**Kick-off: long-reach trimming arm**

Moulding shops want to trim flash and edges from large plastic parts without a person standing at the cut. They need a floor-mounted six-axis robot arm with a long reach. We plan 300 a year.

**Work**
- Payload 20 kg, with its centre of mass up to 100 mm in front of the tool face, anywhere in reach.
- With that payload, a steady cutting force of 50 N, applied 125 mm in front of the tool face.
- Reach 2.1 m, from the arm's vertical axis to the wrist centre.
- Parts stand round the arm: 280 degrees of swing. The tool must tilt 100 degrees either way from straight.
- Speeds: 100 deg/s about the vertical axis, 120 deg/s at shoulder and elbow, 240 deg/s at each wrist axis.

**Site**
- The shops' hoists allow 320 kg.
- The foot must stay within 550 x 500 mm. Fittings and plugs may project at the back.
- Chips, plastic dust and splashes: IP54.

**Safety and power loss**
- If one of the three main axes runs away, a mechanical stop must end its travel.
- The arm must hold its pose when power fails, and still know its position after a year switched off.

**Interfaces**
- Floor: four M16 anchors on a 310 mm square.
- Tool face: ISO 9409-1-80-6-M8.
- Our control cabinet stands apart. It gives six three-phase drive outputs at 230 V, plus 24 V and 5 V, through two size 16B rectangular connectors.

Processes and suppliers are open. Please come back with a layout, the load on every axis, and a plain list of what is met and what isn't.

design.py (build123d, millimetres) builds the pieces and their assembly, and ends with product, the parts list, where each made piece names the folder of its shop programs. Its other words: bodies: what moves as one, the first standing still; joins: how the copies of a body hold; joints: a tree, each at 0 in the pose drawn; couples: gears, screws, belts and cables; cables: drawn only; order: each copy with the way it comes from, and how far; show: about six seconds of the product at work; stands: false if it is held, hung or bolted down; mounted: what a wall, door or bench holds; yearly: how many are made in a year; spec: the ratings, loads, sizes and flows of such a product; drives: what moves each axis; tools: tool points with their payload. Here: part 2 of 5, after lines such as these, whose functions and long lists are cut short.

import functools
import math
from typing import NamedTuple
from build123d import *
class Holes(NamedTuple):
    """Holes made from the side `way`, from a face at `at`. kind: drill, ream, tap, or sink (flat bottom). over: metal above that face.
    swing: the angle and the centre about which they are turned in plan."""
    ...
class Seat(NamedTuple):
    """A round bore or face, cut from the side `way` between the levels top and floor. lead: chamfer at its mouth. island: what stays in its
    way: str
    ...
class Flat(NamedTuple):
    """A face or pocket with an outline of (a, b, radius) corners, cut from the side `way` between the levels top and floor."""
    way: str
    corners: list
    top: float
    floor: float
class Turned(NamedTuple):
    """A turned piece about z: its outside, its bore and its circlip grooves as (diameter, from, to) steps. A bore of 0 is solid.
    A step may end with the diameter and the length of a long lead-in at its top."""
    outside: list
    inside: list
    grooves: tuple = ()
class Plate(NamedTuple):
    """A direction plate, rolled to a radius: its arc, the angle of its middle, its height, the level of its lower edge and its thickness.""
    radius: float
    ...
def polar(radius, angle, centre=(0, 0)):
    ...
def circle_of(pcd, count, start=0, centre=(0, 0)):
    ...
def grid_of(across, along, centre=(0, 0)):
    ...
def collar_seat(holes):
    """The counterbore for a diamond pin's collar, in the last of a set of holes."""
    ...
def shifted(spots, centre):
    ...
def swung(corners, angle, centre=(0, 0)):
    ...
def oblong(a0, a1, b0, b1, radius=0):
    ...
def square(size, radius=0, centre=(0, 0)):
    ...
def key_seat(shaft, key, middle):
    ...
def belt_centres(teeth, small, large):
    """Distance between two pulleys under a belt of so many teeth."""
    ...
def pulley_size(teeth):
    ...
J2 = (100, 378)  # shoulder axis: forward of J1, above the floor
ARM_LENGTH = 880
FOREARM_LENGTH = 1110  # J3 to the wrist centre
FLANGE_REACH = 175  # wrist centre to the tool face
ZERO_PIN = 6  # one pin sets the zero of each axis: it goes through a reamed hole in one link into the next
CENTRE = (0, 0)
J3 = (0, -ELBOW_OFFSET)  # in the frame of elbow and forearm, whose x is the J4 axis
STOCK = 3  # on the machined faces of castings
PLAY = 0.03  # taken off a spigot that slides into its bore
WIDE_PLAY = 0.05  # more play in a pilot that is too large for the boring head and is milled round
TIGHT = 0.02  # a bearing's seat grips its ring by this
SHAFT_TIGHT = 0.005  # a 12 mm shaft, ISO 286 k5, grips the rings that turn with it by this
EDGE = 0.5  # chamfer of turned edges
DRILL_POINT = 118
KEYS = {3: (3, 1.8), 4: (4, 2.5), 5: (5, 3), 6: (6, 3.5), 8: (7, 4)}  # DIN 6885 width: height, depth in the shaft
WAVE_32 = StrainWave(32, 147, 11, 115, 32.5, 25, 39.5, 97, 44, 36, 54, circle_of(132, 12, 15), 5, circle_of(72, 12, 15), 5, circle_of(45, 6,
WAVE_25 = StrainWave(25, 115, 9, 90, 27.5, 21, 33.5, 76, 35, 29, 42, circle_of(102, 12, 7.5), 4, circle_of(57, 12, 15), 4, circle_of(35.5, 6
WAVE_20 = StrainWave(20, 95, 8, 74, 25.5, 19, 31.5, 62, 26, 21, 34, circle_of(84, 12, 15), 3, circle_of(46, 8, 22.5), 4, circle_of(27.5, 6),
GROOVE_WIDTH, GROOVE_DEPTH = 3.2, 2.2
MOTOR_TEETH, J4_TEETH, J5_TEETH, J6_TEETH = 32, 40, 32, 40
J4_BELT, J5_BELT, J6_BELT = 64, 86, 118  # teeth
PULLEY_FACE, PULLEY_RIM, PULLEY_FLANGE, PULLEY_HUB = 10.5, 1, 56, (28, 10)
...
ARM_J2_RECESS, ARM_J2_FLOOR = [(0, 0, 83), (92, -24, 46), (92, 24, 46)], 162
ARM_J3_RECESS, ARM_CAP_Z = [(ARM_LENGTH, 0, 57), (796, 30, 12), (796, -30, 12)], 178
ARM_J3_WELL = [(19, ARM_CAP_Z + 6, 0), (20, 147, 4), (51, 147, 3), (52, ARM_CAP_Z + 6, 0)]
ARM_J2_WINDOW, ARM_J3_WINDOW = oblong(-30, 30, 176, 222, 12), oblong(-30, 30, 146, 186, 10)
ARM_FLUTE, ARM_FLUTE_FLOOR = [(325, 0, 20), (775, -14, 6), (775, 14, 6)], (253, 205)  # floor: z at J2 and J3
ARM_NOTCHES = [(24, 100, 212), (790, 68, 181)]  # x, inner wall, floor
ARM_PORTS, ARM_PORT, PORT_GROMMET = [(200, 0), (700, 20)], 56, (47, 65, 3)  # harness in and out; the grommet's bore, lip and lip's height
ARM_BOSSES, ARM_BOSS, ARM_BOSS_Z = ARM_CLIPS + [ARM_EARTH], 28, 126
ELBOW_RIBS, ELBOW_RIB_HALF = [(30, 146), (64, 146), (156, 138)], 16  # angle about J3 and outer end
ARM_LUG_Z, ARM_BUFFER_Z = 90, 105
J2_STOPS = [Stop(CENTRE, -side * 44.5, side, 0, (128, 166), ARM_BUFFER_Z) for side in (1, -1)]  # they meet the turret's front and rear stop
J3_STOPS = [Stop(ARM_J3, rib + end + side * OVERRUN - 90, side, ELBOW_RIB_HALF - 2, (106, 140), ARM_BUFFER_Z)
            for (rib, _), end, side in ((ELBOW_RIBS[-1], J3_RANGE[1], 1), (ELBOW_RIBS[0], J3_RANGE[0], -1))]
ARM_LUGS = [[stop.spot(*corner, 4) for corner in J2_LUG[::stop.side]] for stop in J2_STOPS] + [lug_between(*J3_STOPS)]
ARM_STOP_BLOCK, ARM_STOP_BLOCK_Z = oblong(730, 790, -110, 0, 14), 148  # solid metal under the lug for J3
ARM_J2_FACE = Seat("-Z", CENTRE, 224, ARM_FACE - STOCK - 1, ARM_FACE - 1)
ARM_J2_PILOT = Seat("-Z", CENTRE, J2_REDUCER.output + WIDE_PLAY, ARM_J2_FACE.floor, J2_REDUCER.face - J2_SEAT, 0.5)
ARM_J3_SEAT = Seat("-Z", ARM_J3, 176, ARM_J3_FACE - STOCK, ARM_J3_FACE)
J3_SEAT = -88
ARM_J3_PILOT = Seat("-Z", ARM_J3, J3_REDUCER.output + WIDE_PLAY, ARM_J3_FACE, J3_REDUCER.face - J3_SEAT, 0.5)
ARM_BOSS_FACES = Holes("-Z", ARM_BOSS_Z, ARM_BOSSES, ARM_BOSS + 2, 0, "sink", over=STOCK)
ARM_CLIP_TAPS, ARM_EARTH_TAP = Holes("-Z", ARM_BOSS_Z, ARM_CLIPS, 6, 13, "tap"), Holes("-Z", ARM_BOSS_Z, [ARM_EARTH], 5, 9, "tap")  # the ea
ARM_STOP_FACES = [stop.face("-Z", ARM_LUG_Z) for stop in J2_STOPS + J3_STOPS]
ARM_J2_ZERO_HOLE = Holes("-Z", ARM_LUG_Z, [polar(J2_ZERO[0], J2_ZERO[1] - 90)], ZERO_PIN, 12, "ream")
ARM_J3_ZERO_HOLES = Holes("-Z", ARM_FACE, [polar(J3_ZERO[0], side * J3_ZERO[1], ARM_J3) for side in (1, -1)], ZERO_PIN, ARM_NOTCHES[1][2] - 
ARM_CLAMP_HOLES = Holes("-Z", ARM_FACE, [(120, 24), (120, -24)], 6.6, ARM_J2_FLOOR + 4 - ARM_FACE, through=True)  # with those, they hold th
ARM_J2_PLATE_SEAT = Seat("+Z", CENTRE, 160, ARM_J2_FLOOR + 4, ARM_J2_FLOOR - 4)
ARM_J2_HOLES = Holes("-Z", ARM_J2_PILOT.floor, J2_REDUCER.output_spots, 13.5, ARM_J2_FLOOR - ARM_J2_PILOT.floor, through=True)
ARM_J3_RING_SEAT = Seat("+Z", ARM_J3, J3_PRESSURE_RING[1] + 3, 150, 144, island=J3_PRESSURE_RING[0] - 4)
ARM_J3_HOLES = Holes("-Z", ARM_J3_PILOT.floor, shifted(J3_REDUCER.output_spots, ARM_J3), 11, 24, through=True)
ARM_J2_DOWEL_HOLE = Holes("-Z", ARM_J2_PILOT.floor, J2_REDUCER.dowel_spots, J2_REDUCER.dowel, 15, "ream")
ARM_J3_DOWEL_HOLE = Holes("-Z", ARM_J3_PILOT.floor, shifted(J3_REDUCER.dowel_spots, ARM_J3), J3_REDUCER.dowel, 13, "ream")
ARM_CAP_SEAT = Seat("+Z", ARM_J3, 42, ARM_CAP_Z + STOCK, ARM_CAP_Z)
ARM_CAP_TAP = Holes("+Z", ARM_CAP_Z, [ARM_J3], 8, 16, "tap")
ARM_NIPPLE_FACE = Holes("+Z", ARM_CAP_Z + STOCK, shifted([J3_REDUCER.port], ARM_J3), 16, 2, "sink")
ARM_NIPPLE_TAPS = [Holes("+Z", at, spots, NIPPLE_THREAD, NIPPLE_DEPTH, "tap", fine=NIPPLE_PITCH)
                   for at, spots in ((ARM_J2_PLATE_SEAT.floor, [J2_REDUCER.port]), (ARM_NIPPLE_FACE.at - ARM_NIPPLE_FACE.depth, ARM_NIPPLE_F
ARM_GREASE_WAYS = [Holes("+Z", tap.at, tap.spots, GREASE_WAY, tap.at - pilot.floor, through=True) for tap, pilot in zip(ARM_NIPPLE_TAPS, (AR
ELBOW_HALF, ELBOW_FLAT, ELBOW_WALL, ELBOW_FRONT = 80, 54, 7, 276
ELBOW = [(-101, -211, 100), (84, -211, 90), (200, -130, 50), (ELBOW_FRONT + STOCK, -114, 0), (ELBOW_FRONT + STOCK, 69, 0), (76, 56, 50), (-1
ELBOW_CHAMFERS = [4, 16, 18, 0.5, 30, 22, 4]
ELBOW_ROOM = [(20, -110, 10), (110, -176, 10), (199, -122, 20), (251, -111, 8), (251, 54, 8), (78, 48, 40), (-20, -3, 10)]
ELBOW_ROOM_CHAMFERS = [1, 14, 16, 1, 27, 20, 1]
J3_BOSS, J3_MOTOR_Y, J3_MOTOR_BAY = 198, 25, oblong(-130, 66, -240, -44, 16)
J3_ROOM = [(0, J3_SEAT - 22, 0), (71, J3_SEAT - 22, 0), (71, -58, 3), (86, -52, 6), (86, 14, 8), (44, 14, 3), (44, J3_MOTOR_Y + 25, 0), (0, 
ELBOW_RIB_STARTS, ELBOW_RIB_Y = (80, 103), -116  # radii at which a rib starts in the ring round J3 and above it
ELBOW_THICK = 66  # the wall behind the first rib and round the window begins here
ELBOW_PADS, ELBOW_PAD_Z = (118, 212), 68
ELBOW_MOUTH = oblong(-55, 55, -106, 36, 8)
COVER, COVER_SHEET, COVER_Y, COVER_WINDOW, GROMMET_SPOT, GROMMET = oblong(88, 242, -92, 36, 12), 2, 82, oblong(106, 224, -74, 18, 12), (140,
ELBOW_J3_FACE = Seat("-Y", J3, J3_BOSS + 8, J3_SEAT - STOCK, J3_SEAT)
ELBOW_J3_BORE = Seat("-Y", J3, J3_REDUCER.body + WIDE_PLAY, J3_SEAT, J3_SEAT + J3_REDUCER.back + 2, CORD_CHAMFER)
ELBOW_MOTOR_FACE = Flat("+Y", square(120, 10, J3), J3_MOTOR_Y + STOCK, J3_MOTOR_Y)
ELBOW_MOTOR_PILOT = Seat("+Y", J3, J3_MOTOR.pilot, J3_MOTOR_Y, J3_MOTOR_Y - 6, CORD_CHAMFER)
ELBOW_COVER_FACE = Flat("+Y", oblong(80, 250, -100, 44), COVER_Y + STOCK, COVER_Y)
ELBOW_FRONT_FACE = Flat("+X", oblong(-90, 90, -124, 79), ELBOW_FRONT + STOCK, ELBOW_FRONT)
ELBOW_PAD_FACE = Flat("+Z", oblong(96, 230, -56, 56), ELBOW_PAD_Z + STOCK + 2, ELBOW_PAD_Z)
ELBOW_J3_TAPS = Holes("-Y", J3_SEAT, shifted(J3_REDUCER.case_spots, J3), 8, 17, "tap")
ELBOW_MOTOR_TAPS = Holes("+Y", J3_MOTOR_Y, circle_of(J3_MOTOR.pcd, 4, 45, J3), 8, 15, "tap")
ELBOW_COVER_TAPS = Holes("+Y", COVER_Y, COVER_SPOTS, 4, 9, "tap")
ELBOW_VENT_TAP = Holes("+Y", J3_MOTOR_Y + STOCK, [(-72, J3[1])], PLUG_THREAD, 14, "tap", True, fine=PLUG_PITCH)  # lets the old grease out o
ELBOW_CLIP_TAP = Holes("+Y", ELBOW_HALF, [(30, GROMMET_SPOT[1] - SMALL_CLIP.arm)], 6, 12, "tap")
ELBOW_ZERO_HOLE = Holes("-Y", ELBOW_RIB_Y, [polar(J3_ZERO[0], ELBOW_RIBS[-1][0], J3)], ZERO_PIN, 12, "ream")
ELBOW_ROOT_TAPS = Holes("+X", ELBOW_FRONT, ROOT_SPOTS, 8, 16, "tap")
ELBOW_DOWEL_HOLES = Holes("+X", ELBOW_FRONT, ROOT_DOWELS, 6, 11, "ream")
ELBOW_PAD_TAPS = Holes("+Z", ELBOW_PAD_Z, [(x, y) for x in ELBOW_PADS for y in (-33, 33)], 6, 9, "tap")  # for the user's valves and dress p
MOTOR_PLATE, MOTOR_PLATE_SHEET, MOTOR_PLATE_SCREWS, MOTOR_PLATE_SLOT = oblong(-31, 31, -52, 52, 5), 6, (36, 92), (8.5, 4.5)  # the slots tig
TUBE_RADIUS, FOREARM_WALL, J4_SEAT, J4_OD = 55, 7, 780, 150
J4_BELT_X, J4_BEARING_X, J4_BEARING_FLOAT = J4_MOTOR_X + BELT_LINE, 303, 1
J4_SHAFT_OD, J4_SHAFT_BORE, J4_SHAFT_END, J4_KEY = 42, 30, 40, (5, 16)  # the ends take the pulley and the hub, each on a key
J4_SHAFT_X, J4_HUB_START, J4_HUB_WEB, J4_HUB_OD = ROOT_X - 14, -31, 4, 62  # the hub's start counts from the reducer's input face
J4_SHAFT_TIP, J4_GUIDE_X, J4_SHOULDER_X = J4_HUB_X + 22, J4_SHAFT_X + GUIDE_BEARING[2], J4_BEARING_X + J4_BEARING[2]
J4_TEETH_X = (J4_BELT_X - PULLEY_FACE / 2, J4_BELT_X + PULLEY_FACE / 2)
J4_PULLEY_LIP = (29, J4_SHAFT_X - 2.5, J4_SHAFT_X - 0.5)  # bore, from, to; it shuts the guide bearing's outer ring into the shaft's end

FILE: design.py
J4_PULLEY = Turned([(J4_BEARING[0], J4_PULLEY_LIP[1], J4_TEETH_X[0]), (pulley_size(J4_TEETH), *J4_TEETH_X), (54, J4_TEETH_X[1], J4_BEARING_X), (J4_BEARING[0] + TIGHT, J4_BEARING_X, J4_SHOULDER_X)],
                   [J4_PULLEY_LIP, (J4_SHAFT_END, J4_PULLEY_LIP[2], J4_SHOULDER_X)])  # nothing behind its teeth is in the belt's way
J4_PULLEY_TAP = Holes("+Y", J4_PULLEY.outside[0][0] / 2, [(0, J4_SHAFT_X + 7)], 5, 6, "tap", True)
GUIDE_OD, GUIDE_WALL, GUIDE_START, GUIDE_SEAT = 26, 2, J4_SHAFT_X - 8, 16  # keeps the cables off the shaft; it is glued into the wrist flange, and its far end runs in a bearing
GUIDE_LENGTH = J4_SEAT + WAVE_32.face + GUIDE_SEAT - GUIDE_START
GUIDE_TUBE = Turned([(GUIDE_BEARING[0] - PLAY, 0, 20), (GUIDE_OD, 20, GUIDE_LENGTH)], [(GUIDE_OD - 2 * GUIDE_WALL, 0, GUIDE_LENGTH)])
CABLE_GRIP = (44, 6)  # rubber insert in front of the guide tube, which takes the twist off the motors' plugs
J4_RING_END = 38  # from the reducer's seat; the ring lies on the reducer's flange, under the same screws
J4_SEAL_Z = J4_RING_END - J4_SEAL[2] - EDGE
J4_RING = Turned([(J4_OD, WAVE_32.flange, J4_RING_END)], [(WAVE_32.body, WAVE_32.flange, WAVE_32.face - 2), (J4_SEAL[0] + 6, WAVE_32.face - 2, J4_SEAL_Z), (J4_SEAL[1], J4_SEAL_Z, J4_RING_END)])
J4_RING_SINKS, J4_RING_HOLES = Holes("+Z", J4_RING_END, WAVE_32.case_spots, 10, 8, "sink"), Holes("+Z", J4_RING_END, WAVE_32.case_spots, 5.5, J4_RING_END - WAVE_32.flange, through=True)
J4_PLATE = Plate(J4_OD / 2, 45, 142, 16, 17)
ZERO_BLOCK, ZERO_BLOCK_SHEET, ZERO_BLOCK_Y, J4_ZERO_X = oblong(-24, 54, -11, 11, 3), 8, -74, 45.5  # it stands on the forearm itself, and reaches over the ring to the wrist flange's rim
ZERO_BLOCK_SCREWS, ZERO_BLOCK_DOWELS = grid_of(12, 12, (-12, 0))[::2], grid_of(12, 12, (-12, 0))[1::2]
ZERO_BLOCK_HOLES, ZERO_BLOCK_PIN_HOLE = Holes("-Z", 0, ZERO_BLOCK_SCREWS, 4.5, ZERO_BLOCK_SHEET, through=True), Holes("-Z", 0, [(J4_ZERO_X, 0)], ZERO_PIN, ZERO_BLOCK_SHEET, "ream", True)
ZERO_BLOCK_DOWEL_HOLES = Holes("-Z", 0, ZERO_BLOCK_DOWELS, 4, ZERO_BLOCK_SHEET, "ream", True)
ZERO_BLOCK_RELIEF = Flat("-Z", oblong(0, 58, -15, 15), 0, 2)
FOREARM_ZERO_FLAT = Flat("-Y", oblong(J4_SEAT - 30, J4_SEAT + 10, -22, 22), ZERO_BLOCK_Y - STOCK, ZERO_BLOCK_Y)
FOREARM_ZERO_TAPS = Holes("-Y", ZERO_BLOCK_Y, shifted(ZERO_BLOCK_SCREWS, (J4_SEAT, 0)), 4, 9.5, "tap")
FOREARM_ZERO_DOWEL_HOLES = Holes("-Y", ZERO_BLOCK_Y, shifted(ZERO_BLOCK_DOWELS, (J4_SEAT, 0)), 4, 9, "ream")
WRIST_X, WRIST_RIM_WIDTH, WRIST_SPIGOT = 832, 13, (110, 3)

# ---------------------------------------------------------------- wrist: x from the wrist flange

J5 = (FOREARM_LENGTH - WRIST_X, 0)
WRIST_HALF, WRIST_RIM, COVER_HEIGHT, COVER_SKIN = 63, 68, 25, 4
WRIST = [(*J5, WRIST_HALF), (44, WRIST_HALF - 36, 36), (44, 36 - WRIST_HALF, 36)]
WRIST_NECK = [(0, -WRIST_SPIGOT[1] - STOCK, 0), (J4_OD / 2 - 1, -WRIST_SPIGOT[1] - STOCK + 2, 0), (J4_OD / 2, 12, 12), (WRIST_HALF - 2, 120, 0), (0, 122, 0)]
FORK = (-29, 35, J5[0] - 94)  # inner faces of the cheeks, their root
J5_MOTOR_SPOT = (J5[0] - belt_centres(J5_BELT, MOTOR_TEETH, J5_TEETH), 0)
J6_MOTOR_SPOT = (J5[0] - belt_centres(J6_BELT, MOTOR_TEETH, J6_TEETH), 0)
MOTOR_LEDGE, LEDGE_WALL, J5_SEAT, BAY_END = 57.5, 9, -47, FORK[2] - 7
WRIST_BAY, WRIST_ROOM, WRIST_CABLE_WAY, LEDGE_START = oblong(24.5, BAY_END, -41, 41, 6), oblong(24.5, BAY_END - 1, -55, 55, 12), oblong(-16, 16, -50, 50, 14), 22
NEAR_POCKET, FAR_POCKET = [[(*J5, d / 2 - STOCK), (J5[0] - 75, 32, 14), (J5[0] - 75, -32, 14)] for d in (WAVE_25.od + 1, J5_BEARING[1])]  # in the cheeks
FAR_POCKET_FLOOR = 57
WRIST_SPOTS, WRIST_SCREW_X = [polar(69, middle + turn) for middle in (90, 270) for turn in (-10, 0, 10)], 13  # they lie in a trough above and below the neck
J5_ZERO = (56, 22.5)  # radius and angle of the pin, under the far cover
COVER_J5_SPOTS = [polar(54, angle) for angle in (0, 45, -45, 90, -90)]  # the covers' screws round J5; those of the near one go into the ring on the reducer's flange
COVER_BAY_SPOTS = [(x, side * z) for x, z in ((J5_MOTOR_SPOT[0] - 11, 58), (56, 58), (15, 22)) for side in (1, -1)]
WRIST_COVER_SPOTS = shifted(COVER_J5_SPOTS, J5) + COVER_BAY_SPOTS
COVER_SLOPES = [(0, 0), (6, 0.3), (COVER_HEIGHT - 3, 14), (COVER_HEIGHT, 21)]  # height, inset
COVER_ROOM = [(*J5, 48), (52, 20, 29), (52, -20, 29)]
COVER_PORTS, COVER_BOSS, COVER_PORT_SEAT = [polar(44, side * 65, J5) for side in (1, -1)], (12, 12), 19  # two screws shut the ports for the leak test; diameter and level of their bosses

WRIST_BACK_FACE = Seat("-X", CENTRE, J4_OD + 10, -WRIST_SPIGOT[1] - STOCK, -WRIST_SPIGOT[1])
WRIST_SHOULDER = Seat("-X", CENTRE, J4_OD + 10, -WRIST_SPIGOT[1], 0, island=WRIST_SPIGOT[0] - PLAY - WIDE_PLAY)
WRIST_RIMS = {way: Flat(way, oblong(-2, J5[0] + WRIST_HALF + 8, -WRIST_HALF - 8, WRIST_HALF + 8), side * (WRIST_RIM + 8), side * WRIST_RIM) for way, side in (("+Y", 1), ("-Y", -1))}
WRIST_LEDGES = {way: Flat(way, oblong(LEDGE_START, BAY_END + 2, -53.5, 53.5, 8), side * WRIST_RIM, side * MOTOR_LEDGE) for way, side in (("+Y", 1), ("-Y", -1))}
WRIST_TROUGHS = {way: Flat(way, oblong(WRIST_SCREW_X, 110, -23, 23, 6), side * (J4_OD / 2 + 1), side * (WRIST_HALF - 1)) for way, side in (("+Z", 1), ("-Z", -1))}
WRIST_FORK_FACE = Flat("+Z", oblong(FORK[2] + 4, J5[0] + 90, FORK[0], FORK[0] + 20, 10), WRIST_HALF + 2, -WRIST_HALF - 2)  # the dust disc turns beside it
WRIST_REDUCER_SEAT = Seat("-Y", J5, WAVE_25.od + 1, -WRIST_RIM, J5_SEAT + WAVE_25.flange)
WRIST_REDUCER_BORE = Seat("-Y", J5, WAVE_25.body, WRIST_REDUCER_SEAT.floor, FORK[0] + STOCK + 1, 0.5)
WRIST_BEARING_BORE = Seat("+Y", J5, J5_BEARING[1], WRIST_RIM, FORK[1] - 1, 0.5)
WRIST_HOLES = Holes("-X", 0, WRIST_SPOTS, 6.6, WRIST_SCREW_X, through=True)
WRIST_DOWEL_HOLE = Holes("-X", -WRIST_SPIGOT[1], [(45, 0)], 6, 9, "ream")
WRIST_ZERO_HOLE = Holes("+Y", WRIST_RIM, [polar(*J5_ZERO, J5)], ZERO_PIN, WRIST_RIM - FORK[1], "ream", True)
WRIST_REDUCER_TAPS = Holes("-Y", WRIST_REDUCER_SEAT.floor, shifted([(a, -b) for a, b in WAVE_25.case_spots], J5), WAVE_25.case_screw, FORK[0] - WRIST_REDUCER_SEAT.floor, "tap", True)
WRIST_COVER_TAPS = {way: Holes(way, side * WRIST_RIM, spots, 4, 8, "tap") for way, side, spots in (("+Y", 1, WRIST_COVER_SPOTS), ("-Y", -1, COVER_BAY_SPOTS))}
WRIST_EARTH_TAP = Holes("-Y", -MOTOR_LEDGE, [(90, 47)], 5, LEDGE_WALL, "tap", True)  # both ledges are left bare
WRIST_PLATE_TAPS = {way: Holes(way, side * MOTOR_LEDGE, grid_of(*MOTOR_PLATE_SCREWS, spot), 4, LEDGE_WALL, "tap", True) for way, side, spot in (("+Y", 1, J6_MOTOR_SPOT), ("-Y", -1, J5_MOTOR_SPOT))}
WRIST_FLANGE_END = WRIST_X - J4_SEAT - WAVE_32.face  # from the reducer's output face
WRIST_FLANGE_FLOOR = WRIST_FLANGE_END - WRIST_SPIGOT[1] - 0.5
WRIST_FLANGE = Turned([(J4_SEAL[0], -2, WRIST_FLANGE_END - WRIST_RIM_WIDTH), (J4_OD, WRIST_FLANGE_END - WRIST_RIM_WIDTH, WRIST_FLANGE_END)],
                      [(WAVE_32.output, -2, 0), (WAVE_32.shaft + 3, 0, 2), (GUIDE_OD + 0.1, 2, GUIDE_SEAT), (CABLE_GRIP[0], GUIDE_SEAT, WRIST_FLANGE_FLOOR), (WRIST_SPIGOT[0], WRIST_FLANGE_FLOOR, WRIST_FLANGE_END)])
WRIST_FLANGE_SINKS = Holes("+Z", WRIST_FLANGE_FLOOR, WAVE_32.output_spots, 10, 10, "sink")
WRIST_FLANGE_HOLES = Holes("+Z", WRIST_FLANGE_FLOOR, WAVE_32.output_spots, 5.5, WRIST_FLANGE_FLOOR, through=True)
WRIST_FLANGE_TAPS = Holes("+Z", WRIST_FLANGE_END, WRIST_SPOTS, 6, WRIST_RIM_WIDTH, "tap", True)
WRIST_FLANGE_ZERO_HOLE = Holes("-X", -J4_OD / 2, [(0, J4_ZERO_X - WAVE_32.face)], ZERO_PIN, 10, "ream")
WRIST_FLANGE_DOWEL_HOLE = Holes("+Z", WRIST_FLANGE_FLOOR, WRIST_DOWEL_HOLE.spots, 6, 9, "ream")
J5_PULLEY_FROM = MOTOR_LEDGE + BELT_LINE - PULLEY_FACE / 2 + J5_SEAT - WAVE_25.end  # from the reducer's input face
J5_PULLEY_TO = J5_PULLEY_FROM + PULLEY_FACE
J5_PULLEY = Turned([(pulley_size(J5_TEETH), J5_PULLEY_FROM, J5_PULLEY_TO)], [(WAVE_25.input, J5_PULLEY_FROM, 0), (25, 0, J5_PULLEY_TO)])
J5_PULLEY_SINKS, J5_PULLEY_HOLES = Holes("+Z", J5_PULLEY_TO, WAVE_25.input_spots, 6.5, 3, "sink"), Holes("+Z", J5_PULLEY_TO, WAVE_25.input_spots, 3.4, J5_PULLEY_TO, through=True)
COVER_RING_END = -WRIST_RIM - J5_SEAT  # the ring lies on the J5 reducer's flange, under the same screws, and ends level with the rim
COVER_RING = Turned([(WAVE_25.od + 0.5, COVER_RING_END, 0)], [(WAVE_25.body + 0.1, COVER_RING_END, 0)])
COVER_RING_SINKS, COVER_RING_HOLES = Holes("-Z", COVER_RING_END, WAVE_25.case_spots, 8, 7, "sink"), Holes("-Z", COVER_RING_END, WAVE_25.case_spots, 4.5, -COVER_RING_END, through=True)
COVER_RING_TAPS = Holes("-Z", COVER_RING_END, COVER_J5_SPOTS, 4, 8, "tap")
COVER_FACE = Flat("-Z", WRIST_RIMS["+Y"].corners, -STOCK, 0)
COVER_HOLES = Holes("-Z", 0, WRIST_COVER_SPOTS, 4.5, 8, through=True)
COVER_SINKS = Holes("+Z", 5, WRIST_COVER_SPOTS, 8, 0, "sink", over=COVER_HEIGHT - 5)
COVER_PORT_SINKS = Holes("+Z", COVER_PORT_SEAT, COVER_PORTS, 8, 0, "sink", over=COVER_HEIGHT - COVER_PORT_SEAT)
COVER_PORT_TAPS = Holes("+Z", COVER_PORT_SEAT, COVER_PORTS, 4, COVER_PORT_SEAT - COVER_BOSS[1], "tap", True)

# ---------------------------------------------------------------- tilt housing and flange: x from the wrist centre

J5_FACE, DUST_DISC_SHEET, TILT_PILOT_SIZE = J5_SEAT + WAVE_25.face, 2, 44
TILT_SIDES, TILT_RADIUS, TILT_FRONT, TILT_FLOOR = (J5_FACE + DUST_DISC_SHEET, 30), 45, 112, -19
TILT_FLARE = [(84, 25, 43, 14), (102, 52.5, 52.5, 34), (TILT_FRONT + STOCK + 2, 53, 53, 34)]  # x, half width, half height, corner
NOSE, NOSE_FLANGE, NOSE_BODY, NOSE_SPIGOT = square(106, 34), 10, 98, (82, 3)
NOSE_SPOTS = [polar(56, corner + turn) for corner in (45, 135, 225, 315) for turn in (-10, 10)]
TOOL_OD, TOOL_FACE, TOOL_SKIRT, TOOL_FLOOR = 100, 16, 10, 10  # from the reducer's output face
J6_SEAT = FLANGE_REACH - TOOL_FACE - WAVE_20.face
J6_BEARING_X = 34
TRUNNION_SPIGOT, TRUNNION_SPOTS, TRUNNION_ENDS, J5_BEARING_Y = 65, circle_of(71, 8, 22.5), (25, 68), 37  # its screws lie inside its bearing, so that it comes out whole
J6_ZERO, J6_PLATE = (51, -45), Plate(NOSE_BODY / 2, 40, 135, 12, 14)  # radius and angle of the pin, which lies in the tool flange's notch

TILT_NEAR_FACE = Flat("-Y", oblong(-60, 91, -60, 60, 8), -38, TILT_SIDES[0])
TILT_FAR_FACE = Flat("+Y", TILT_NEAR_FACE.corners, 38, TILT_SIDES[1])
TILT_PILOT = Seat("-Y", CENTRE, TILT_PILOT_SIZE, TILT_SIDES[0], TILT_SIDES[0] + 2.5, 0.5)
TILT_GEAR_ROOM = Seat("+Y", CENTRE, TRUNNION_SPIGOT, TILT_SIDES[1], TILT_FLOOR, 0.5)
TILT_FRONT_FACE = Flat("+X", square(124), TILT_FRONT + STOCK + 2, TILT_FRONT)
TILT_NOSE_PILOT = Seat("+X", CENTRE, NOSE_SPIGOT[0], TILT_FRONT, TILT_FRONT - 4, 0.5)
TILT_SHAFT_ROOM = Seat("+X", CENTRE, 44, TILT_NOSE_PILOT.floor, 97)
TILT_SHAFT_WAY = Seat("+X", CENTRE, 34, TILT_SHAFT_ROOM.floor, 47)
TILT_BEARING_BORE = Seat("+X", CENTRE, BEARING_6201[1], TILT_SHAFT_WAY.floor, 20, 0.5)
TILT_OUTPUT_HOLES = Holes("-Y", TILT_SIDES[0], WAVE_25.output_spots, 4.5, TILT_FLOOR - TILT_SIDES[0] + STOCK, through=True)
TILT_TRUNNION_TAPS = Holes("+Y", TILT_SIDES[1], TRUNNION_SPOTS, 3, 9.5, "tap")
TILT_NOSE_TAPS = Holes("+X", TILT_FRONT, NOSE_SPOTS, 4, 8, "tap")
TILT_DOWEL_HOLE = Holes("+X", TILT_FRONT, [(0, 47)], 4, 7, "ream")  # clocks the nose, and its zero hole
TILT_ZERO_HOLE = Holes("+Y", TILT_SIDES[1], [polar(*J5_ZERO)], ZERO_PIN, 8, "ream")
TILT_PLUG_TAP = Holes("+Z", TILT_RADIUS - 1, [(0, 4)], PLUG_THREAD, TILT_RADIUS - TRUNNION_SPIGOT / 2, "tap", True, over=1, fine=PLUG_PITCH)  # for the mitre gears' grease

DUST_DISC = Turned([(122, -1.5, DUST_DISC_SHEET), (TILT_PILOT_SIZE - PLAY, DUST_DISC_SHEET, DUST_DISC_SHEET + 2)], [(WAVE_25.output, -1.5, 0), (WAVE_25.shaft + 2, 0, DUST_DISC_SHEET + 2)])
DUST_DISC_HOLES = Holes("+Z", DUST_DISC_SHEET, WAVE_25.output_spots, 4.5, DUST_DISC_SHEET, through=True)
J5_PRESSURE_RING = (48, TRUNNION_SPIGOT - 1, 2)  # steel, under the output screws' heads, so that friction holds 310 N m
J5_PRESSURE_HOLES = Holes("+Z", J5_PRESSURE_RING[2], WAVE_25.output_spots, 4.5, J5_PRESSURE_RING[2], through=True)
J5_CIRCLIP_Y = J5_BEARING_Y + J5_BEARING[2]
TRUNNION_SEAT, MITRE_SHOULDER = J5_CIRCLIP_Y + 10, MITRE_BACK + MITRE_SHIM[2]
CROSS_BEARINGS_Y = (TRUNNION_ENDS[0], TRUNNION_ENDS[1] - BEARING_6001[2])
TRUNNION = Turned([(TRUNNION_SPIGOT - PLAY, TRUNNION_ENDS[0], TILT_SIDES[1]), (J5_BEARING[0] + 5, TILT_SIDES[1], J5_BEARING_Y), (J5_BEARING[0] + TIGHT, J5_BEARING_Y, TRUNNION_SEAT), (40, TRUNNION_SEAT, TRUNNION_ENDS[1])],
                  [(BEARING_6001[1], TRUNNION_ENDS[0], CROSS_BEARINGS_Y[0] + BEARING_6001[2]), (24, CROSS_BEARINGS_Y[0] + BEARING_6001[2], CROSS_BEARINGS_Y[1]), (BEARING_6001[1], CROSS_BEARINGS_Y[1], TRUNNION_ENDS[1])],
                  [(CIRCLIPS[J5_BEARING[0]][1], J5_CIRCLIP_Y, J5_CIRCLIP_Y + 2.65)])
TRUNNION_HOLES = Holes("+Z", TRUNNION_SEAT, TRUNNION_SPOTS, 3.4, TRUNNION_SEAT - TILT_SIDES[1], through=True)
MITRE_TIP, CROSS_CIRCLIP_Y, CROSS_KEY, CROSS_KEY_Y = 11, 81, (4, 10), 74.5
J6_PULLEY_SEAT = BEARING_6001[0] - PLAY / 2  # the bearings slide over it to their own seat
CROSS_SHAFT = Turned([(MITRE_BORE - PLAY / 2, MITRE_TIP, MITRE_SHOULDER), (16, MITRE_SHOULDER, TRUNNION_ENDS[0]), (BEARING_6001[0] + SHAFT_TIGHT, *TRUNNION_ENDS, J6_PULLEY_SEAT, EDGE), (J6_PULLEY_SEAT, TRUNNION_ENDS[1], CROSS_CIRCLIP_Y + 2.5)],
                     [(0, MITRE_TIP, CROSS_CIRCLIP_Y + 2.5)], [(CIRCLIPS[12][1], CROSS_CIRCLIP_Y, CROSS_CIRCLIP_Y + 1.1)])
MITRE_KEYWAY = key_seat(MITRE_BORE, MITRE_KEY, MITRE_KEY_Z)
OVER_MITRE_KEY = 2 * (MITRE_KEYWAY.floor + KEYS[MITRE_KEY[0]][0])
CROSS_KEYWAY = key_seat(BEARING_6001[0], CROSS_KEY, CROSS_KEY_Y)
J6_PULLEY_FROM = MOTOR_LEDGE + BELT_LINE - PULLEY_FACE / 2
J6_PULLEY = Turned([(15.5, TRUNNION_ENDS[1], TRUNNION_ENDS[1] + 1), (26, TRUNNION_ENDS[1] + 1, J6_PULLEY_FROM), (pulley_size(J6_TEETH), J6_PULLEY_FROM, J6_PULLEY_FROM + PULLEY_FACE)],
                   [(BEARING_6001[0], TRUNNION_ENDS[1], CROSS_CIRCLIP_Y), (24, CROSS_CIRCLIP_Y, J6_PULLEY_FROM + PULLEY_FACE)])
J6_INPUT, J6_SHAFT_WEB = J6_SEAT - WAVE_20.end, 4
J6_SHAFT = Turned([(MITRE_BORE - PLAY / 2, MITRE_TIP, MITRE_SHOULDER), (BEARING_6201[0] + SHAFT_TIGHT, MITRE_SHOULDER, J6_BEARING_X + BEARING_6201[2]), (16, J6_BEARING_X + BEARING_6201[2], J6_INPUT - J6_SHAFT_WEB), (40, J6_INPUT - J6_SHAFT_WEB, J6_INPUT + 3)],
                  [(0, MITRE_TIP, J6_INPUT), (WAVE_20.input, J6_INPUT, J6_INPUT + 3)], [(CIRCLIPS[12][1], J6_BEARING_X - 1.1, J6_BEARING_X)])
J6_SHAFT_HOLES = Holes("+Z", J6_INPUT, WAVE_20.input_spots, 3.4, J6_SHAFT_WEB, through=True)
NOSE_LENGTH = J6_SEAT - TILT_FRONT
NOSE_BLANK = Turned([(NOSE_SPIGOT[0] - PLAY, -NOSE_SPIGOT[1], 0), (124, 0, NOSE_FLANGE), (NOSE_BODY, NOSE_FLANGE, NOSE_LENGTH)], [(WAVE_20.body, -NOSE_SPIGOT[1], NOSE_LENGTH)])
NOSE_HOLES, NOSE_TAPS = Holes("+Z", NOSE_FLANGE, NOSE_SPOTS, 4.5, NOSE_FLANGE, through=True), Holes("+Z", NOSE_LENGTH, WAVE_20.case_spots, 3, 9.5, "tap")
NOSE_DOWEL_HOLE = TILT_DOWEL_HOLE._replace(way="-Z", at=0)
NOSE_ZERO_HOLE = Holes("+Z", NOSE_LENGTH, [polar(*J6_ZERO)], ZERO_PIN, NOSE_LENGTH, "ream", True)  # a groove along the body, a hole in the flange
TOOL_PCD, TOOL_PILOT = 80, 50  # the foremost face is ISO 9409-1-80-6-M8: 100 h8 outside, a 50 H7 recess 6 deep, six M8 and an 8 H7 dowel hole
TOOL_FLANGE = Turned([(TOOL_OD, -TOOL_SKIRT, TOOL_FACE)], [(92, -TOOL_SKIRT, -2), (WAVE_20.output, -2, 0), (32, 0, 6), (0, 6, TOOL_FLOOR), (TOOL_PILOT, TOOL_FLOOR, TOOL_FACE)])
TOOL_SINKS = Holes("+Z", TOOL_FLOOR, WAVE_20.output_spots, 8, 5, "sink", over=TOOL_FACE - TOOL_FLOOR)
TOOL_HOLES = Holes("+Z", TOOL_FLOOR - TOOL_SINKS.depth, WAVE_20.output_spots, 4.5, TOOL_FLOOR - TOOL_SINKS.depth, through=True)
TOOL_TAPS = Holes("+Z", TOOL_FACE, circle_of(TOOL_PCD, 6), 8, 11, "tap")
TOOL_DOWEL_HOLE = Holes("+Z", TOOL_FACE, circle_of(TOOL_PCD, 1, 90), 8, 9, "ream")
TOOL_RIM_TAPS, TOOL_INNER_TAPS = Holes("+Z", TOOL_FACE, circle_of(TOOL_PCD, 6, 90)[1:], 6, 9, "tap"), Holes("+Z", TOOL_FACE, circle_of(63, 4, 45), 4, 7, "tap")  # for a tool's guard and hose clips
TOOL_NOTCH = Holes("+Z", TOOL_FACE, NOSE_ZERO_HOLE.spots, ZERO_PIN, TOOL_FACE + TOOL_SKIRT, through=True)


# ---------------------------------------------------------------- sketches and features

UP = (Align.CENTER, Align.CENTER, Align.MIN)
WAYS = {sign + name: Vector(*way) * (1 if sign == "+" else -1) for name, way in (("X", (1, 0, 0)), ("Y", (0, 1, 0)), ("Z", (0, 0, 1))) for sign in "+-"}


def across(axis, at):
    """The plane square to an axis, whose sketch coordinates are the two others: (y, z), (x, z) or (x, y)."""
    return {"X": Plane.YZ.offset(at), "Y": Plane.XZ.offset(-at), "Z": Plane.XY.offset(at)}[axis[-1]]


def facing(way, at, spot=CENTRE):
    """The plane at a spot that looks along `way`."""
    plane = across(way, at)
    return Plane(plane.from_local_coords(tuple(spot)), plane.x_dir, WAYS[way])


def inset_corners(corners, inset):
    """Corners, given anticlockwise, with every edge moved in by inset (one number, or one for the edge after each corner)."""
    insets = inset if isinstance(inset, list) else [inset] * len(corners)
    points = [Vector(a, b) for a, b, _ in corners]
    ways = [(q - p).normalized() for p, q in zip(points, points[1:] + points[:1])]
    moved = []
    for k, (_, _, radius) in enumerate(corners):
        turn = ways[k - 1].cross(ways[k]).Z
        point = points[k] + (ways[k] * insets[k - 1] - ways[k - 1] * insets[k]) / turn
        moved.append((point.X, point.Y, radius and max(radius - math.copysign(1, turn) * (insets[k - 1] + insets[k]) / 2, 1)))
    return moved


def contour(corners, inset=0):
    """A polygon with rounded corners."""
    corners = inset_corners(corners, inset) if inset else corners
    points, bends, edges = [Vector(a, b) for a, b, _ in corners], [], []
    for k, (point, (_, _, radius)) in enumerate(zip(points, corners)):
        back, on = (points[k - 1] - point).normalized(), (points[(k + 1) % len(points)] - point).normalized()
        half = math.radians(back.get_angle(on)) / 2
        leg = radius / math.tan(half)
        bends.append((point + back * leg, radius and point + (back + on).normalized() * (radius / math.sin(half) - radius), point + on * leg))
    for (start, middle, end), following, (_, _, radius) in zip(bends, bends[1:] + bends[:1], corners):
        if radius:
            edges.append(Edge.make_three_point_arc(start, middle, end))
        if (end - following[0]).length > 1e-6:
            edges.append(Edge.make_line(end, following[0]))
    return Face(Wire(edges))


def wrapped(circles, inset=0):
    """The outline of a band round (a, b, radius) circles, given anticlockwise."""
    circles, runs, edges = [(Vector(a, b), radius - inset) for a, b, radius in circles], [], []
    for (p, r), (q, s) in zip(circles, circles[1:] + circles[:1]):
        out = (q - p).normalized().rotate(Axis.Z, -math.degrees(math.acos((r - s) / (q - p).length)))
        runs.append((p + out * r, q + out * s))
    for before, run in zip(runs[-1:] + runs, runs):
        edges += [Edge.make_tangent_arc(before[1], before[1] - before[0], run[0]), Edge.make_line(*run)]
    return Face(Wire(edges))


def drafted(axis, corners, levels, mode=Mode.ADD, shape=contour):
    """Lofts an outline through (level, inset) pairs along an axis."""
    return loft([across(axis, at) * shape(corners, inset) for at, inset in levels], ruled=True, mode=mode)


def prism(axis, corners, start, end, mode=Mode.ADD, shape=contour):
    return extrude(across(axis, start) * shape(corners), end - start, dir=WAYS["+" + axis[-1]], mode=mode)


def turned(profile, plane=Plane.XY, mode=Mode.ADD):
    """Revolves (radius, height) or (radius, height, fillet) points about the plane's normal."""
    section = Plane.XZ * contour([(*point, 0)[:3] for point in profile])
    return revolve(plane * section, Axis(plane.origin, plane.z_dir), mode=mode)


def cut(*features):
    """Machines Holes, Seats and Flats into the part that is being built."""
    for feature in features:
        if isinstance(feature, Flat):
            prism(feature.way, feature.corners, feature.floor, feature.top + (1 if feature.way[0] == "+" else -1), Mode.SUBTRACT)
        elif isinstance(feature, Seat):
            r, depth, lead = feature.d / 2, abs(feature.top - feature.floor), feature.lead
            mouth = [(r, -lead), (r + lead, 0), (r + lead, 0.5)] if lead else [(r, 0.5)]
            turned([(feature.island / 2, -depth), (r, -depth), *mouth, (feature.island / 2, 0.5)], facing(feature.way, feature.top, feature.spot), Mode.SUBTRACT)
        else:
            r, core = feature.d / 2, (feature.d - feature.pitch) / 2 if feature.drilled > feature.depth else 0
            floor = [(0, -feature.drilled), (core, -feature.drilled), (core, -feature.depth)] if core else [(0, -feature.depth)]
            tool = turned([*floor, (r, -feature.depth), (r, feature.over + 0.5), (0, feature.over + 0.5)], mode=Mode.PRIVATE)
            add([place * tool for place in feature.places], mode=Mode.SUBTRACT)


def stepped(steps, side=1):
    """Turning points (radius, z) of an outside, or with side -1 of a bore; every corner that stands out is chamfered."""
    points, sizes = [], [step[0] for step in steps]
    for (d, start, end, *lead), before, after in zip(steps, [None] + sizes, sizes[1:] + [None]):
        for z, way, beside in ((start, 1, before), (end, -1, after)):
            rise = 3 if beside is None else side * (d - beside)
            edge = min(EDGE, rise / 6, (end - start) / 4) if d else 0
            points += ([(d / 2 - side * edge, z), (d / 2, z + way * edge)] if edge > 0 else [(d / 2, z)])[::way]
        if lead:
            points[-2:] = [(d / 2, end - lead[1]), (lead[0] / 2, end)]
    return list(dict.fromkeys(points))


def lathe_part(piece):
    turned(stepped(piece.outside) + stepped(piece.inside, -1)[::-1])
    for d, start, end in piece.grooves:
        turned([(d / 2, start), (d, start), (d, end), (d / 2, end)], mode=Mode.SUBTRACT)


def keyway_top(bore, width):
    """From the axis to the floor of a hub's keyway, DIN 6885."""
    return bore / 2 + KEYS[width][0] - KEYS[width][1] + 0.3


def keyway(bore, width, end=200):
    prism("Z", oblong(0, keyway_top(bore, width), -width / 2, width / 2), -200, end, Mode.SUBTRACT)

def gap_half(module, teeth, radius):
    """Half the angle, in degrees, of the gap between two involute teeth of 20 degrees."""
    involute = lambda angle: math.tan(angle) - angle
    pressure = math.radians(20)
    base = module * teeth / 2 * math.cos(pressure)
    return math.degrees((math.pi / 2 + GEAR_BACKLASH / module) / teeth - involute(pressure) + involute(math.acos(min(1, base / radius))))


def cut_teeth(teeth, width):
    """Cuts the gaps of a spur gear from z = 0; a tooth stands on x."""
    pitch, m = GEAR_MODULE * teeth / 2, GEAR_MODULE
    flank = [polar(radius, gap_half(m, teeth, radius)) for radius in (pitch + 1.1 * m, pitch + 0.4 * m, pitch - 0.3 * m, pitch - 0.85 * m)]
    floor = polar(pitch - 1.25 * m, gap_half(m, teeth, pitch - 0.85 * m) - math.degrees(0.36 * m / pitch))
    with BuildSketch(Plane.XY.offset(-0.5)) as gap:
        with BuildLine():
            Spline(*flank)
            root = TangentArc(floor, flank[-1], tangent=(0, 1))
            Line(floor, (floor[0], -floor[1]))
            Line(flank[0], (flank[0][0], -flank[0][1]))
            Spline(*[(a, -b) for a, b in flank])
            mirror(root, Plane.XZ)
        make_face()
    tool = extrude(gap.sketch, width + 1, dir=(0, 0, 1), mode=Mode.PRIVATE)
    add([tool.rotate(Axis.Z, 360 * (k + 0.5) / teeth) for k in range(teeth)], mode=Mode.SUBTRACT)


def cut_grooves(teeth, start, end):
    """Cuts the round-bottomed grooves of an HTD 5M pulley; one lies on x."""
    root, half = pulley_size(teeth) / 2 - GROOVE_DEPTH, GROOVE_WIDTH / 2
    tool = prism("Z", [(root, -half, half), (root + 5, -half, 0), (root + 5, half, 0), (root, half, half)], start, end, Mode.PRIVATE)
    add([tool.rotate(Axis.Z, 360 * k / teeth) for k in range(teeth)], mode=Mode.SUBTRACT)


# ---------------------------------------------------------------- castings: the outer body, the cored room, the machined piece

def base_section(z, flat, half, root, corner, inset=0):
    quarter = [(flat, half, 10), (*root, 8), (corner, corner, 140), (*root[::-1], 8), (half, flat, 10)]
    corners = [corner for turn in (0, 90, 180, 270) for corner in swung(quarter, turn)]
    return across("Z", z) * contour(corners, inset)


def base_section_at(z, inset):
    (z0, flat0, half0, root0, corner0), (z1, flat1, half1, root1, corner1) = BASE_SECTIONS
    mix = lambda low, high: low + (high - low) * (z - z0) / (z1 - z0)
    return base_section(z, mix(flat0, flat1), mix(half0, half1), tuple(map(mix, root0, root1)), mix(corner0, corner1), inset)


@functools.cache
def base_body():
    with BuildPart() as body:
        drafted("Z", BOX, [(FOOT_UNDER + 1, 0.5), (BOX_TOP - 6, 5), (BOX_TOP - 2, 6.5), (BOX_TOP, 10)])
        turned([(0, DECK_TOP - 1), (RING_ROOM, DECK_TOP - 1, 4), (RING_ROOM + 1.5, BOX_TOP + 1), (0, BOX_TOP + 1)], mode=Mode.SUBTRACT)
        drafted("Z", BASE_LUG, [(BOX_TOP - 1, -0.6), (BASE_LUG_TOP - 1.5, 0), (BASE_LUG_TOP, 1)])
        drafted("Z", FOOT, [(FOOT_UNDER, 0), (FOOT_TOP - 3, 0.5), (FOOT_TOP, 3)])
        loft([base_section_at(z, inset) for z, inset in ((FOOT_TOP - 1, -4), (FOOT_TOP + 2, -1.2), (FOOT_TOP + 7, 0), (DECK_TOP - 2, 0), (DECK_TOP, 2))], ruled=True)
        pad = drafted("Z", FOOT_PAD, [(-STOCK, 1.5), (FOOT_UNDER + 1, 0)], Mode.PRIVATE)
        add([pad.rotate(Axis.Z, turn) for turn in (0, 90, 180, 270)])
    return body.part


@functools.cache
def base_room():
    """The hollow under the deck and behind the panel."""
    with BuildPart() as room:
        drafted("Z", [(BASE_BACK + 7, *corner[1:]) if corner[0] < BASE_BACK else corner for corner in BOX], [(BASE_FLOOR, BASE_WALL), (BOX_TOP - 18, BASE_WALL + 4), (BOX_TOP - 14, BASE_WALL + 8)])
        turned([(0, DECK_UNDER - STOCK - 1), (RING_ROOM + BASE_WALL, DECK_UNDER - STOCK - 1, 12), (RING_ROOM + BASE_WALL + 2, BOX_TOP), (0, BOX_TOP)], mode=Mode.SUBTRACT)
        loft([base_section_at(z, inset) for z, inset in ((BASE_FLOOR, BASE_WALL + 1), (DECK_UNDER - STOCK - 5, BASE_WALL + 1), (DECK_UNDER - STOCK, BASE_WALL + 5))], ruled=True)
        turned([(0, -STOCK), (BASE_MOUTH / 2, -STOCK), (BASE_MOUTH / 2, BASE_FLOOR + 2), (TUBE_PILOT / 2 - STOCK, BASE_FLOOR + 2), (TUBE_PILOT / 2 - STOCK, DECK_TOP + 1), (0, DECK_TOP + 1)])
        prism("X", PANEL_WINDOW, BASE_BACK - 10, BASE_BACK + 30)
    return room.part


def make_base():
    with BuildPart() as base:
        add(base_body())
        add(base_room(), mode=Mode.SUBTRACT)
        cut(BASE_FEET, BASE_FLOOR_SEAT, BASE_DECK_FACE, BASE_TUBE_BORE, ANCHOR_HOLES, BASE_OUTPUT_HOLES, BASE_TUBE_TAPS, BASE_EARTH_TAP, BASE_FLOOR_TAPS)
        cut(BASE_PILOT, ANCHOR_FACES, BASE_EYE_FACES, BASE_EYE_TAPS, BASE_DOWEL_HOLES, BASE_GREASE_RISER)
        cut(*BASE_STOP_FACES, *[stop.tap for stop in BASE_STOPS], BASE_ZERO_HOLE)
        cut(BASE_PANEL_FACE, BASE_PANEL_TAPS, BASE_NIPPLE_FACE, BASE_NIPPLE_TAP, BASE_GREASE_WAY)
    return base.part


@functools.cache
def ring_body():
    with BuildPart() as body:
        low, high, rim = RING_UNDER - STOCK, RING_TOP + STOCK, RING_OD / 2 + STOCK
        bore = RING_BORE.d / 2 - STOCK
        turned([(rim - 1.2, low), (rim, high), (bore - 1, high), (bore, J1_SEAT - STOCK, 3), (RING_HOLLOW[0], J1_SEAT - STOCK, 4), (RING_HOLLOW[1], low)])
    return body.part


def make_turret_ring():
    with BuildPart() as ring:
        add(ring_body())
        cut(RING_UNDER_FACE, RING_RECESS, RING_BORE, RING_HOLES, RING_SINKS, RING_TAPS, RING_TOP_FACE, RING_RIM, RING_GROOVE, RING_DOWEL_HOLE, collar_seat(RING_DOWEL_HOLE), RING_ZERO_HOLE)
        radius, depth = RING_CLAMPS.d / 2, RING_CLAMPS.depth
        point = radius / math.tan(math.radians(DRILL_POINT / 2))
        for spot in RING_CLAMPS.spots:
            turned([(0, -depth - point), (radius, -depth), (radius, 1), (0, 1)], facing("+Z", RING_TOP, spot), Mode.SUBTRACT)
    return ring.part


def both_ways(half, inset):
    """Levels for a block that is drafted to both sides of the parting."""
    return [(-half, inset), (0, 0), (half, inset)]


@functools.cache
def turret_body():
    with BuildPart() as shroud:
        drafted("Y", TURRET_WALL, [(0, 0), (SHROUD_END, SHROUD_TAPER)])
        prism("X", SHROUD_SIDE, -100, 300, Mode.INTERSECT)
        drafted("Y", SHROUD_POCKET, [(SHROUD_FLOOR, 3), (SHROUD_FLOOR + 4, 0), (SHROUD_END, -4)], Mode.SUBTRACT)
        drafted("Y", oblong(-100, SHROUD_BACK, 150, 560), [(SHROUD_FLOOR, 0), (SHROUD_END, -6)], Mode.SUBTRACT)
    with BuildPart() as body:
        drafted("Y", TURRET_WALL, [(J2_SEAT - STOCK, 4), (J2_SEAT, 1.2), (0, 0)])
        add(shroud.part)
        drafted("Y", square(J2_BOSS, 16, J2), [(SHROUD_FLOOR - 1, -4), (SHROUD_FLOOR + 5, -2), (J2_MOTOR_Y + STOCK, 0)])
        turned(TURRET_DISC)
        drafted("Y", MOTOR_PAD, both_ways(68, 1.6))
        drafted("Y", DOG_PAD, both_ways(62, 1.6))
        drafted("Y", FRONT_STOP, [(FRONT_STOP_Y, 1.8), (J2_SEAT + 4, 0)])
        drafted("Y", REAR_WEB, [(REAR_WEB_Y, 0.6), (REAR_WEB_BACK, 0)])
        drafted("Y", oblong(-130, -20, 202, J1_MOTOR_Z - 2, 4), [(REAR_WEB_BACK, 0), (J2_SEAT + 4, -0.5)])
        drafted("Y", REAR_STOP, [(REAR_STOP_Y, 1.3), (REAR_WEB_BACK, 0)])
        drafted("Y", REAR_RIB, [(REAR_RIB_Y, 1.3), (J2_SEAT + 4, 0)])
        drafted("Y", ZERO_LUG, [(J2_SEAT + 2, 1.3), (0, 0)])
        drafted("Y", CLIP_LUG, [(1, 0), (CLIP_LUG_Y, 0.5)])
        for span, root, top in TURRET_STUBS:
            drafted("Y", oblong(*span, 2), [(root, 0), (top, 0.02 * (top - root))])
    return body.part


@functools.cache
def turret_gear_room():
    """The J1 gears' room, the pinion's well and the way of the harness."""
    with BuildPart() as room:
        turned(GEAR_ROOM)
        low, high = GEAR_ROOM[0][1], TURRET_MOTOR_FACE.top
        turned([(0, low), (PINION_WELL / 2, low), (PINION_WELL / 2, WELL_FLARE[0], 8), (WELL_MOUTH / 2, WELL_FLARE[1], 8), (WELL_MOUTH / 2, high), (0, high + 2)], facing("+Z", 0, J1_MOTOR_SPOT))
    return room.part


@functools.cache
def turret_coupling_room():
    with BuildPart() as room:
        turned(COUPLING_ROOM, facing("+Y", 0, J2))
    return room.part


def make_turret():
    with BuildPart() as turret:
        add(turret_body())
        add([turret_gear_room(), turret_coupling_room()], mode=Mode.SUBTRACT)
        cut(TURRET_UNDER_FACE, TURRET_PILOT, TURRET_BOSS_FACE, TURRET_BEARING_SEAT, TURRET_SEAL_SEAT, TURRET_TUBE_WAY, TURRET_RING_TAPS, TURRET_DOWEL_HOLE)
        cut(TURRET_MOTOR_FACE, TURRET_MOTOR_PILOT, TURRET_MOTOR_TAPS, TURRET_DOG_FACE, TURRET_DOG_TAPS, TURRET_PLUG_TAP, TURRET_VENT_TAP, TURRET_VENT_WAY, TURRET_EYE_TAP)
        cut(TURRET_J2_FACE, TURRET_J2_BORE, TURRET_J2_TAPS, TURRET_STOP_TAPS, TURRET_ZERO_HOLE)
        cut(TURRET_J2_MOTOR_FACE, TURRET_J2_MOTOR_PILOT, TURRET_J2_MOTOR_TAPS, TURRET_CLIP_TAPS)
    return turret.part


def arm_plane(at_j2, at_j3):
    """A plane that falls from one hub to the other."""
    along = Vector(ARM_LENGTH, 0, at_j3 - at_j2).normalized()
    return Plane((0, 0, at_j2), along, along.cross(Vector(0, 1, 0)))


def arm_outline(at_j2, at_j3, inset_j2, inset_j3):
    """Two hubs joined by waisted flanks."""
    length, large, small = math.hypot(ARM_LENGTH, at_j3 - at_j2), ARM_HUBS[0] - inset_j2, ARM_HUBS[1] - inset_j3
    waist = [(x * length / ARM_LENGTH, half - inset_j2 - (inset_j3 - inset_j2) * x / ARM_LENGTH) for x, half in ARM_WIDTHS]
    flank = Edge.make_spline([Vector(p) for p in (polar(large, 87), *waist, polar(small, 93, (length, 0)))], [Vector(polar(1, -3)), Vector(polar(1, 3))])
    other = flank.mirror(Plane.XZ)
    ends = [Edge.make_three_point_arc(flank @ 1, (length + small, 0), other @ 1), Edge.make_three_point_arc(other @ 0, (-large, 0), flank @ 0)]
    return arm_plane(at_j2, at_j3) * Face(Wire([flank, ends[0], other, ends[1]]))


@functools.cache
def arm_body():
    with BuildPart() as body:
        loft([arm_outline(*level) for level in ARM_LEVELS], ruled=True)
        for level, radius in zip(ARM_LEVELS[2:], ARM_CREASES):
            plane = arm_plane(*level[:2])
            fillet([edge for edge in body.edges() if all(abs(plane.to_local_coords(edge @ t).Z) < 0.01 for t in (0, 0.5, 1))], radius)
        floor = arm_plane(*ARM_FLUTE_FLOOR)
        loft([floor.offset(rise) * wrapped(ARM_FLUTE, -spread) for rise, spread in ((0, 0), (2, 7), (12, 18))], ruled=True, mode=Mode.SUBTRACT)
        for x, wall, z in ARM_NOTCHES:
            for y0, y1 in ((wall, wall + 40), (-wall - 40, -wall)):
                drafted("Z", oblong(x - 12, x + 12, y0, y1, 4), [(z, 0), (z + 50, -2)], Mode.SUBTRACT)
        turned([(0, ARM_J2_FACE.top), (108, ARM_J2_FACE.top), (110, ARM_FACE + 1), (0, ARM_FACE + 1)])
        turned([(0, ARM_J3_SEAT.top), (80, ARM_J3_SEAT.top), (81, ARM_FACE + 1), (0, ARM_FACE + 1)], facing("+Z", 0, ARM_J3))
        for spot in ARM_BOSSES:
            turned([(0, ARM_BOSS_Z - STOCK), (ARM_BOSS / 2 - STOCK - 1, ARM_BOSS_Z - STOCK), (ARM_BOSS / 2 - 0.5, ARM_BOSS_Z + 0.5), (ARM_BOSS / 2, ARM_FACE + 1), (0, ARM_FACE + 1)], facing("+Z", 0, spot))
        for lug in ARM_LUGS:
            drafted("Z", lug, [(ARM_LUG_Z, 0.8), (ARM_FACE - 4, 0), (ARM_FACE + 1, -3)])
    return body.part


@functools.cache
def arm_room():
    """The hollow that carries the harness, the recesses of both hubs, and the windows between them."""
    with BuildPart() as room:
        loft([arm_outline(*level) for level in ARM_ROOM_LEVELS], ruled=True)
        prism("Z", oblong(*ARM_ROOM_ENDS, -150, 150), 100, 300, Mode.INTERSECT)
        prism("Z", ARM_STOP_BLOCK, ARM_FACE, ARM_STOP_BLOCK_Z, Mode.SUBTRACT)
        for spot in ARM_BOSSES:
            turned([(0, ARM_FACE), (13, ARM_FACE), (10, 147, 4), (0, 147)], facing("+Z", 0, spot), Mode.SUBTRACT)
        drafted("Z", ARM_J2_RECESS, [(ARM_J2_FLOOR, 6), (ARM_J2_FLOOR + 4, 2.5), (262, 0)], shape=wrapped)
        drafted("Z", ARM_J3_RECESS, [(ARM_CAP_Z + STOCK, 1), (222, 0)], shape=wrapped)
        turned(ARM_J3_WELL, facing("+Z", 0, ARM_J3))
        prism("X", ARM_J2_WINDOW, 110, ARM_ROOM_ENDS[0] + 5)
        prism("X", ARM_J3_WINDOW, ARM_ROOM_ENDS[1] - 5, 806)
        with Locations(*[(*spot, ARM_FACE - 1) for spot in ARM_PORTS]):
            Cylinder(ARM_PORT / 2, 14, align=UP)
    return room.part


def make_upper_arm():
    with BuildPart() as arm:
        add(arm_body())
        add(arm_room(), mode=Mode.SUBTRACT)
        cut(ARM_J2_FACE, ARM_J2_PILOT, ARM_J3_SEAT, ARM_J3_PILOT, ARM_BOSS_FACES, ARM_CLIP_TAPS, ARM_EARTH_TAP, ARM_J2_HOLES, ARM_J3_HOLES, ARM_J2_DOWEL_HOLE, ARM_J3_DOWEL_HOLE)
        cut(collar_seat(ARM_J2_DOWEL_HOLE), collar_seat(ARM_J3_DOWEL_HOLE))
        cut(*ARM_STOP_FACES, *[stop.tap for stop in J2_STOPS + J3_STOPS], ARM_J2_ZERO_HOLE, ARM_J3_ZERO_HOLES, ARM_CLAMP_HOLES)
        cut(ARM_J2_PLATE_SEAT, ARM_J3_RING_SEAT, ARM_CAP_SEAT, ARM_CAP_TAP, ARM_NIPPLE_FACE, *ARM_NIPPLE_TAPS, *ARM_GREASE_WAYS)
    return arm.part


def chamfered_sides(half, flat, chamfers, draft=1.3):
    return [(-half, chamfers), (-flat, [min(draft, c) for c in chamfers]), (0, 0), (flat, [min(draft, c) for c in chamfers]), (half, chamfers)]


@functools.cache
def elbow_body():
    with BuildPart() as body:
        drafted("Y", ELBOW, chamfered_sides(ELBOW_HALF, ELBOW_FLAT, ELBOW_CHAMFERS))
        drafted("Y", J3_MOTOR_BAY, [(J3_MOTOR_Y + STOCK, 3), (J3_MOTOR_Y + STOCK + 3, 0), (ELBOW_HALF + 1, -2)], Mode.SUBTRACT)
        turned([(0, 70), (J3_BOSS / 2 - 2, 70), (J3_BOSS / 2 - 3, STOCK - J3_SEAT), (0, STOCK - J3_SEAT)], facing("-Y", 0, J3))
        for angle, end in ELBOW_RIBS:
            root, crest = [swung(oblong(start, end, -ELBOW_RIB_HALF, ELBOW_RIB_HALF, 9), angle, J3) for start in ELBOW_RIB_STARTS]
            drafted("Y", root, [(J3_SEAT + 1, 1.5), (0, 0), (J3_MOTOR_Y, 0.6)])
            drafted("Y", crest, [(ELBOW_RIB_Y, 5), (ELBOW_RIB_Y + 3, 2.2), (J3_SEAT + 1, 1.5)])
        drafted("Y", COVER, [(ELBOW_HALF - 8, -1), (COVER_Y + STOCK, 0)])
        for x in ELBOW_PADS:
            drafted("Y", oblong(x - 12, x + 12, 50, ELBOW_PAD_Z + STOCK + 1, 3), both_ways(46, 1.2))
    return body.part


@functools.cache
def elbow_room():
    """The dry chamber for the J4 motor and the harness."""
    with BuildPart() as room:
        drafted("Y", ELBOW_ROOM, chamfered_sides(ELBOW_HALF - ELBOW_WALL, ELBOW_FLAT - 3, ELBOW_ROOM_CHAMFERS, 1))
        turned([(0, -90), (J3_BOSS / 2 - 4, -90), (J3_BOSS / 2 - 4, 90), (0, 90)], facing("+Y", 0, J3), Mode.SUBTRACT)
        drafted("Y", J3_MOTOR_BAY, [(J3_MOTOR_Y - ELBOW_WALL, -ELBOW_WALL - 2), (ELBOW_HALF, -ELBOW_WALL - 3)], Mode.SUBTRACT)
        drafted("Y", COVER, [(ELBOW_THICK, -1), (COVER_Y, -2)], Mode.SUBTRACT)
        turned([(0, ELBOW_THICK), (42, ELBOW_THICK, 3), (45, ELBOW_HALF), (0, ELBOW_HALF)], facing("-Y", 0, polar(135, ELBOW_RIBS[0][0], J3)), Mode.SUBTRACT)
        prism("X", ELBOW_MOUTH, 240, ELBOW_FRONT + STOCK + 1)
        prism("Y", COVER_WINDOW, ELBOW_FLAT, COVER_Y + STOCK + 1)
    return room.part


@functools.cache
def elbow_coupling_room():
    with BuildPart() as room:
        turned(J3_ROOM, facing("+Y", 0, J3))
        for spot in ELBOW_MOTOR_TAPS.spots:
            turned([(0, 2), (10, 2, 4), (12, J3_MOTOR_Y), (0, J3_MOTOR_Y)], facing("+Y", 0, spot), Mode.SUBTRACT)
    return room.part


def make_elbow_housing():
    with BuildPart() as elbow:
        add(elbow_body())
        add([elbow_room(), elbow_coupling_room()], mode=Mode.SUBTRACT)
        cut(ELBOW_J3_FACE, ELBOW_J3_BORE, ELBOW_J3_TAPS, ELBOW_ZERO_HOLE)
        cut(ELBOW_MOTOR_FACE, ELBOW_MOTOR_PILOT, ELBOW_MOTOR_TAPS, ELBOW_COVER_FACE, ELBOW_COVER_TAPS, ELBOW_VENT_TAP, ELBOW_CLIP_TAP)
        cut(ELBOW_FRONT_FACE, ELBOW_ROOT_TAPS, ELBOW_DOWEL_HOLES, collar_seat(ELBOW_DOWEL_HOLES), ELBOW_PAD_FACE, ELBOW_PAD_TAPS)
    return elbow.part
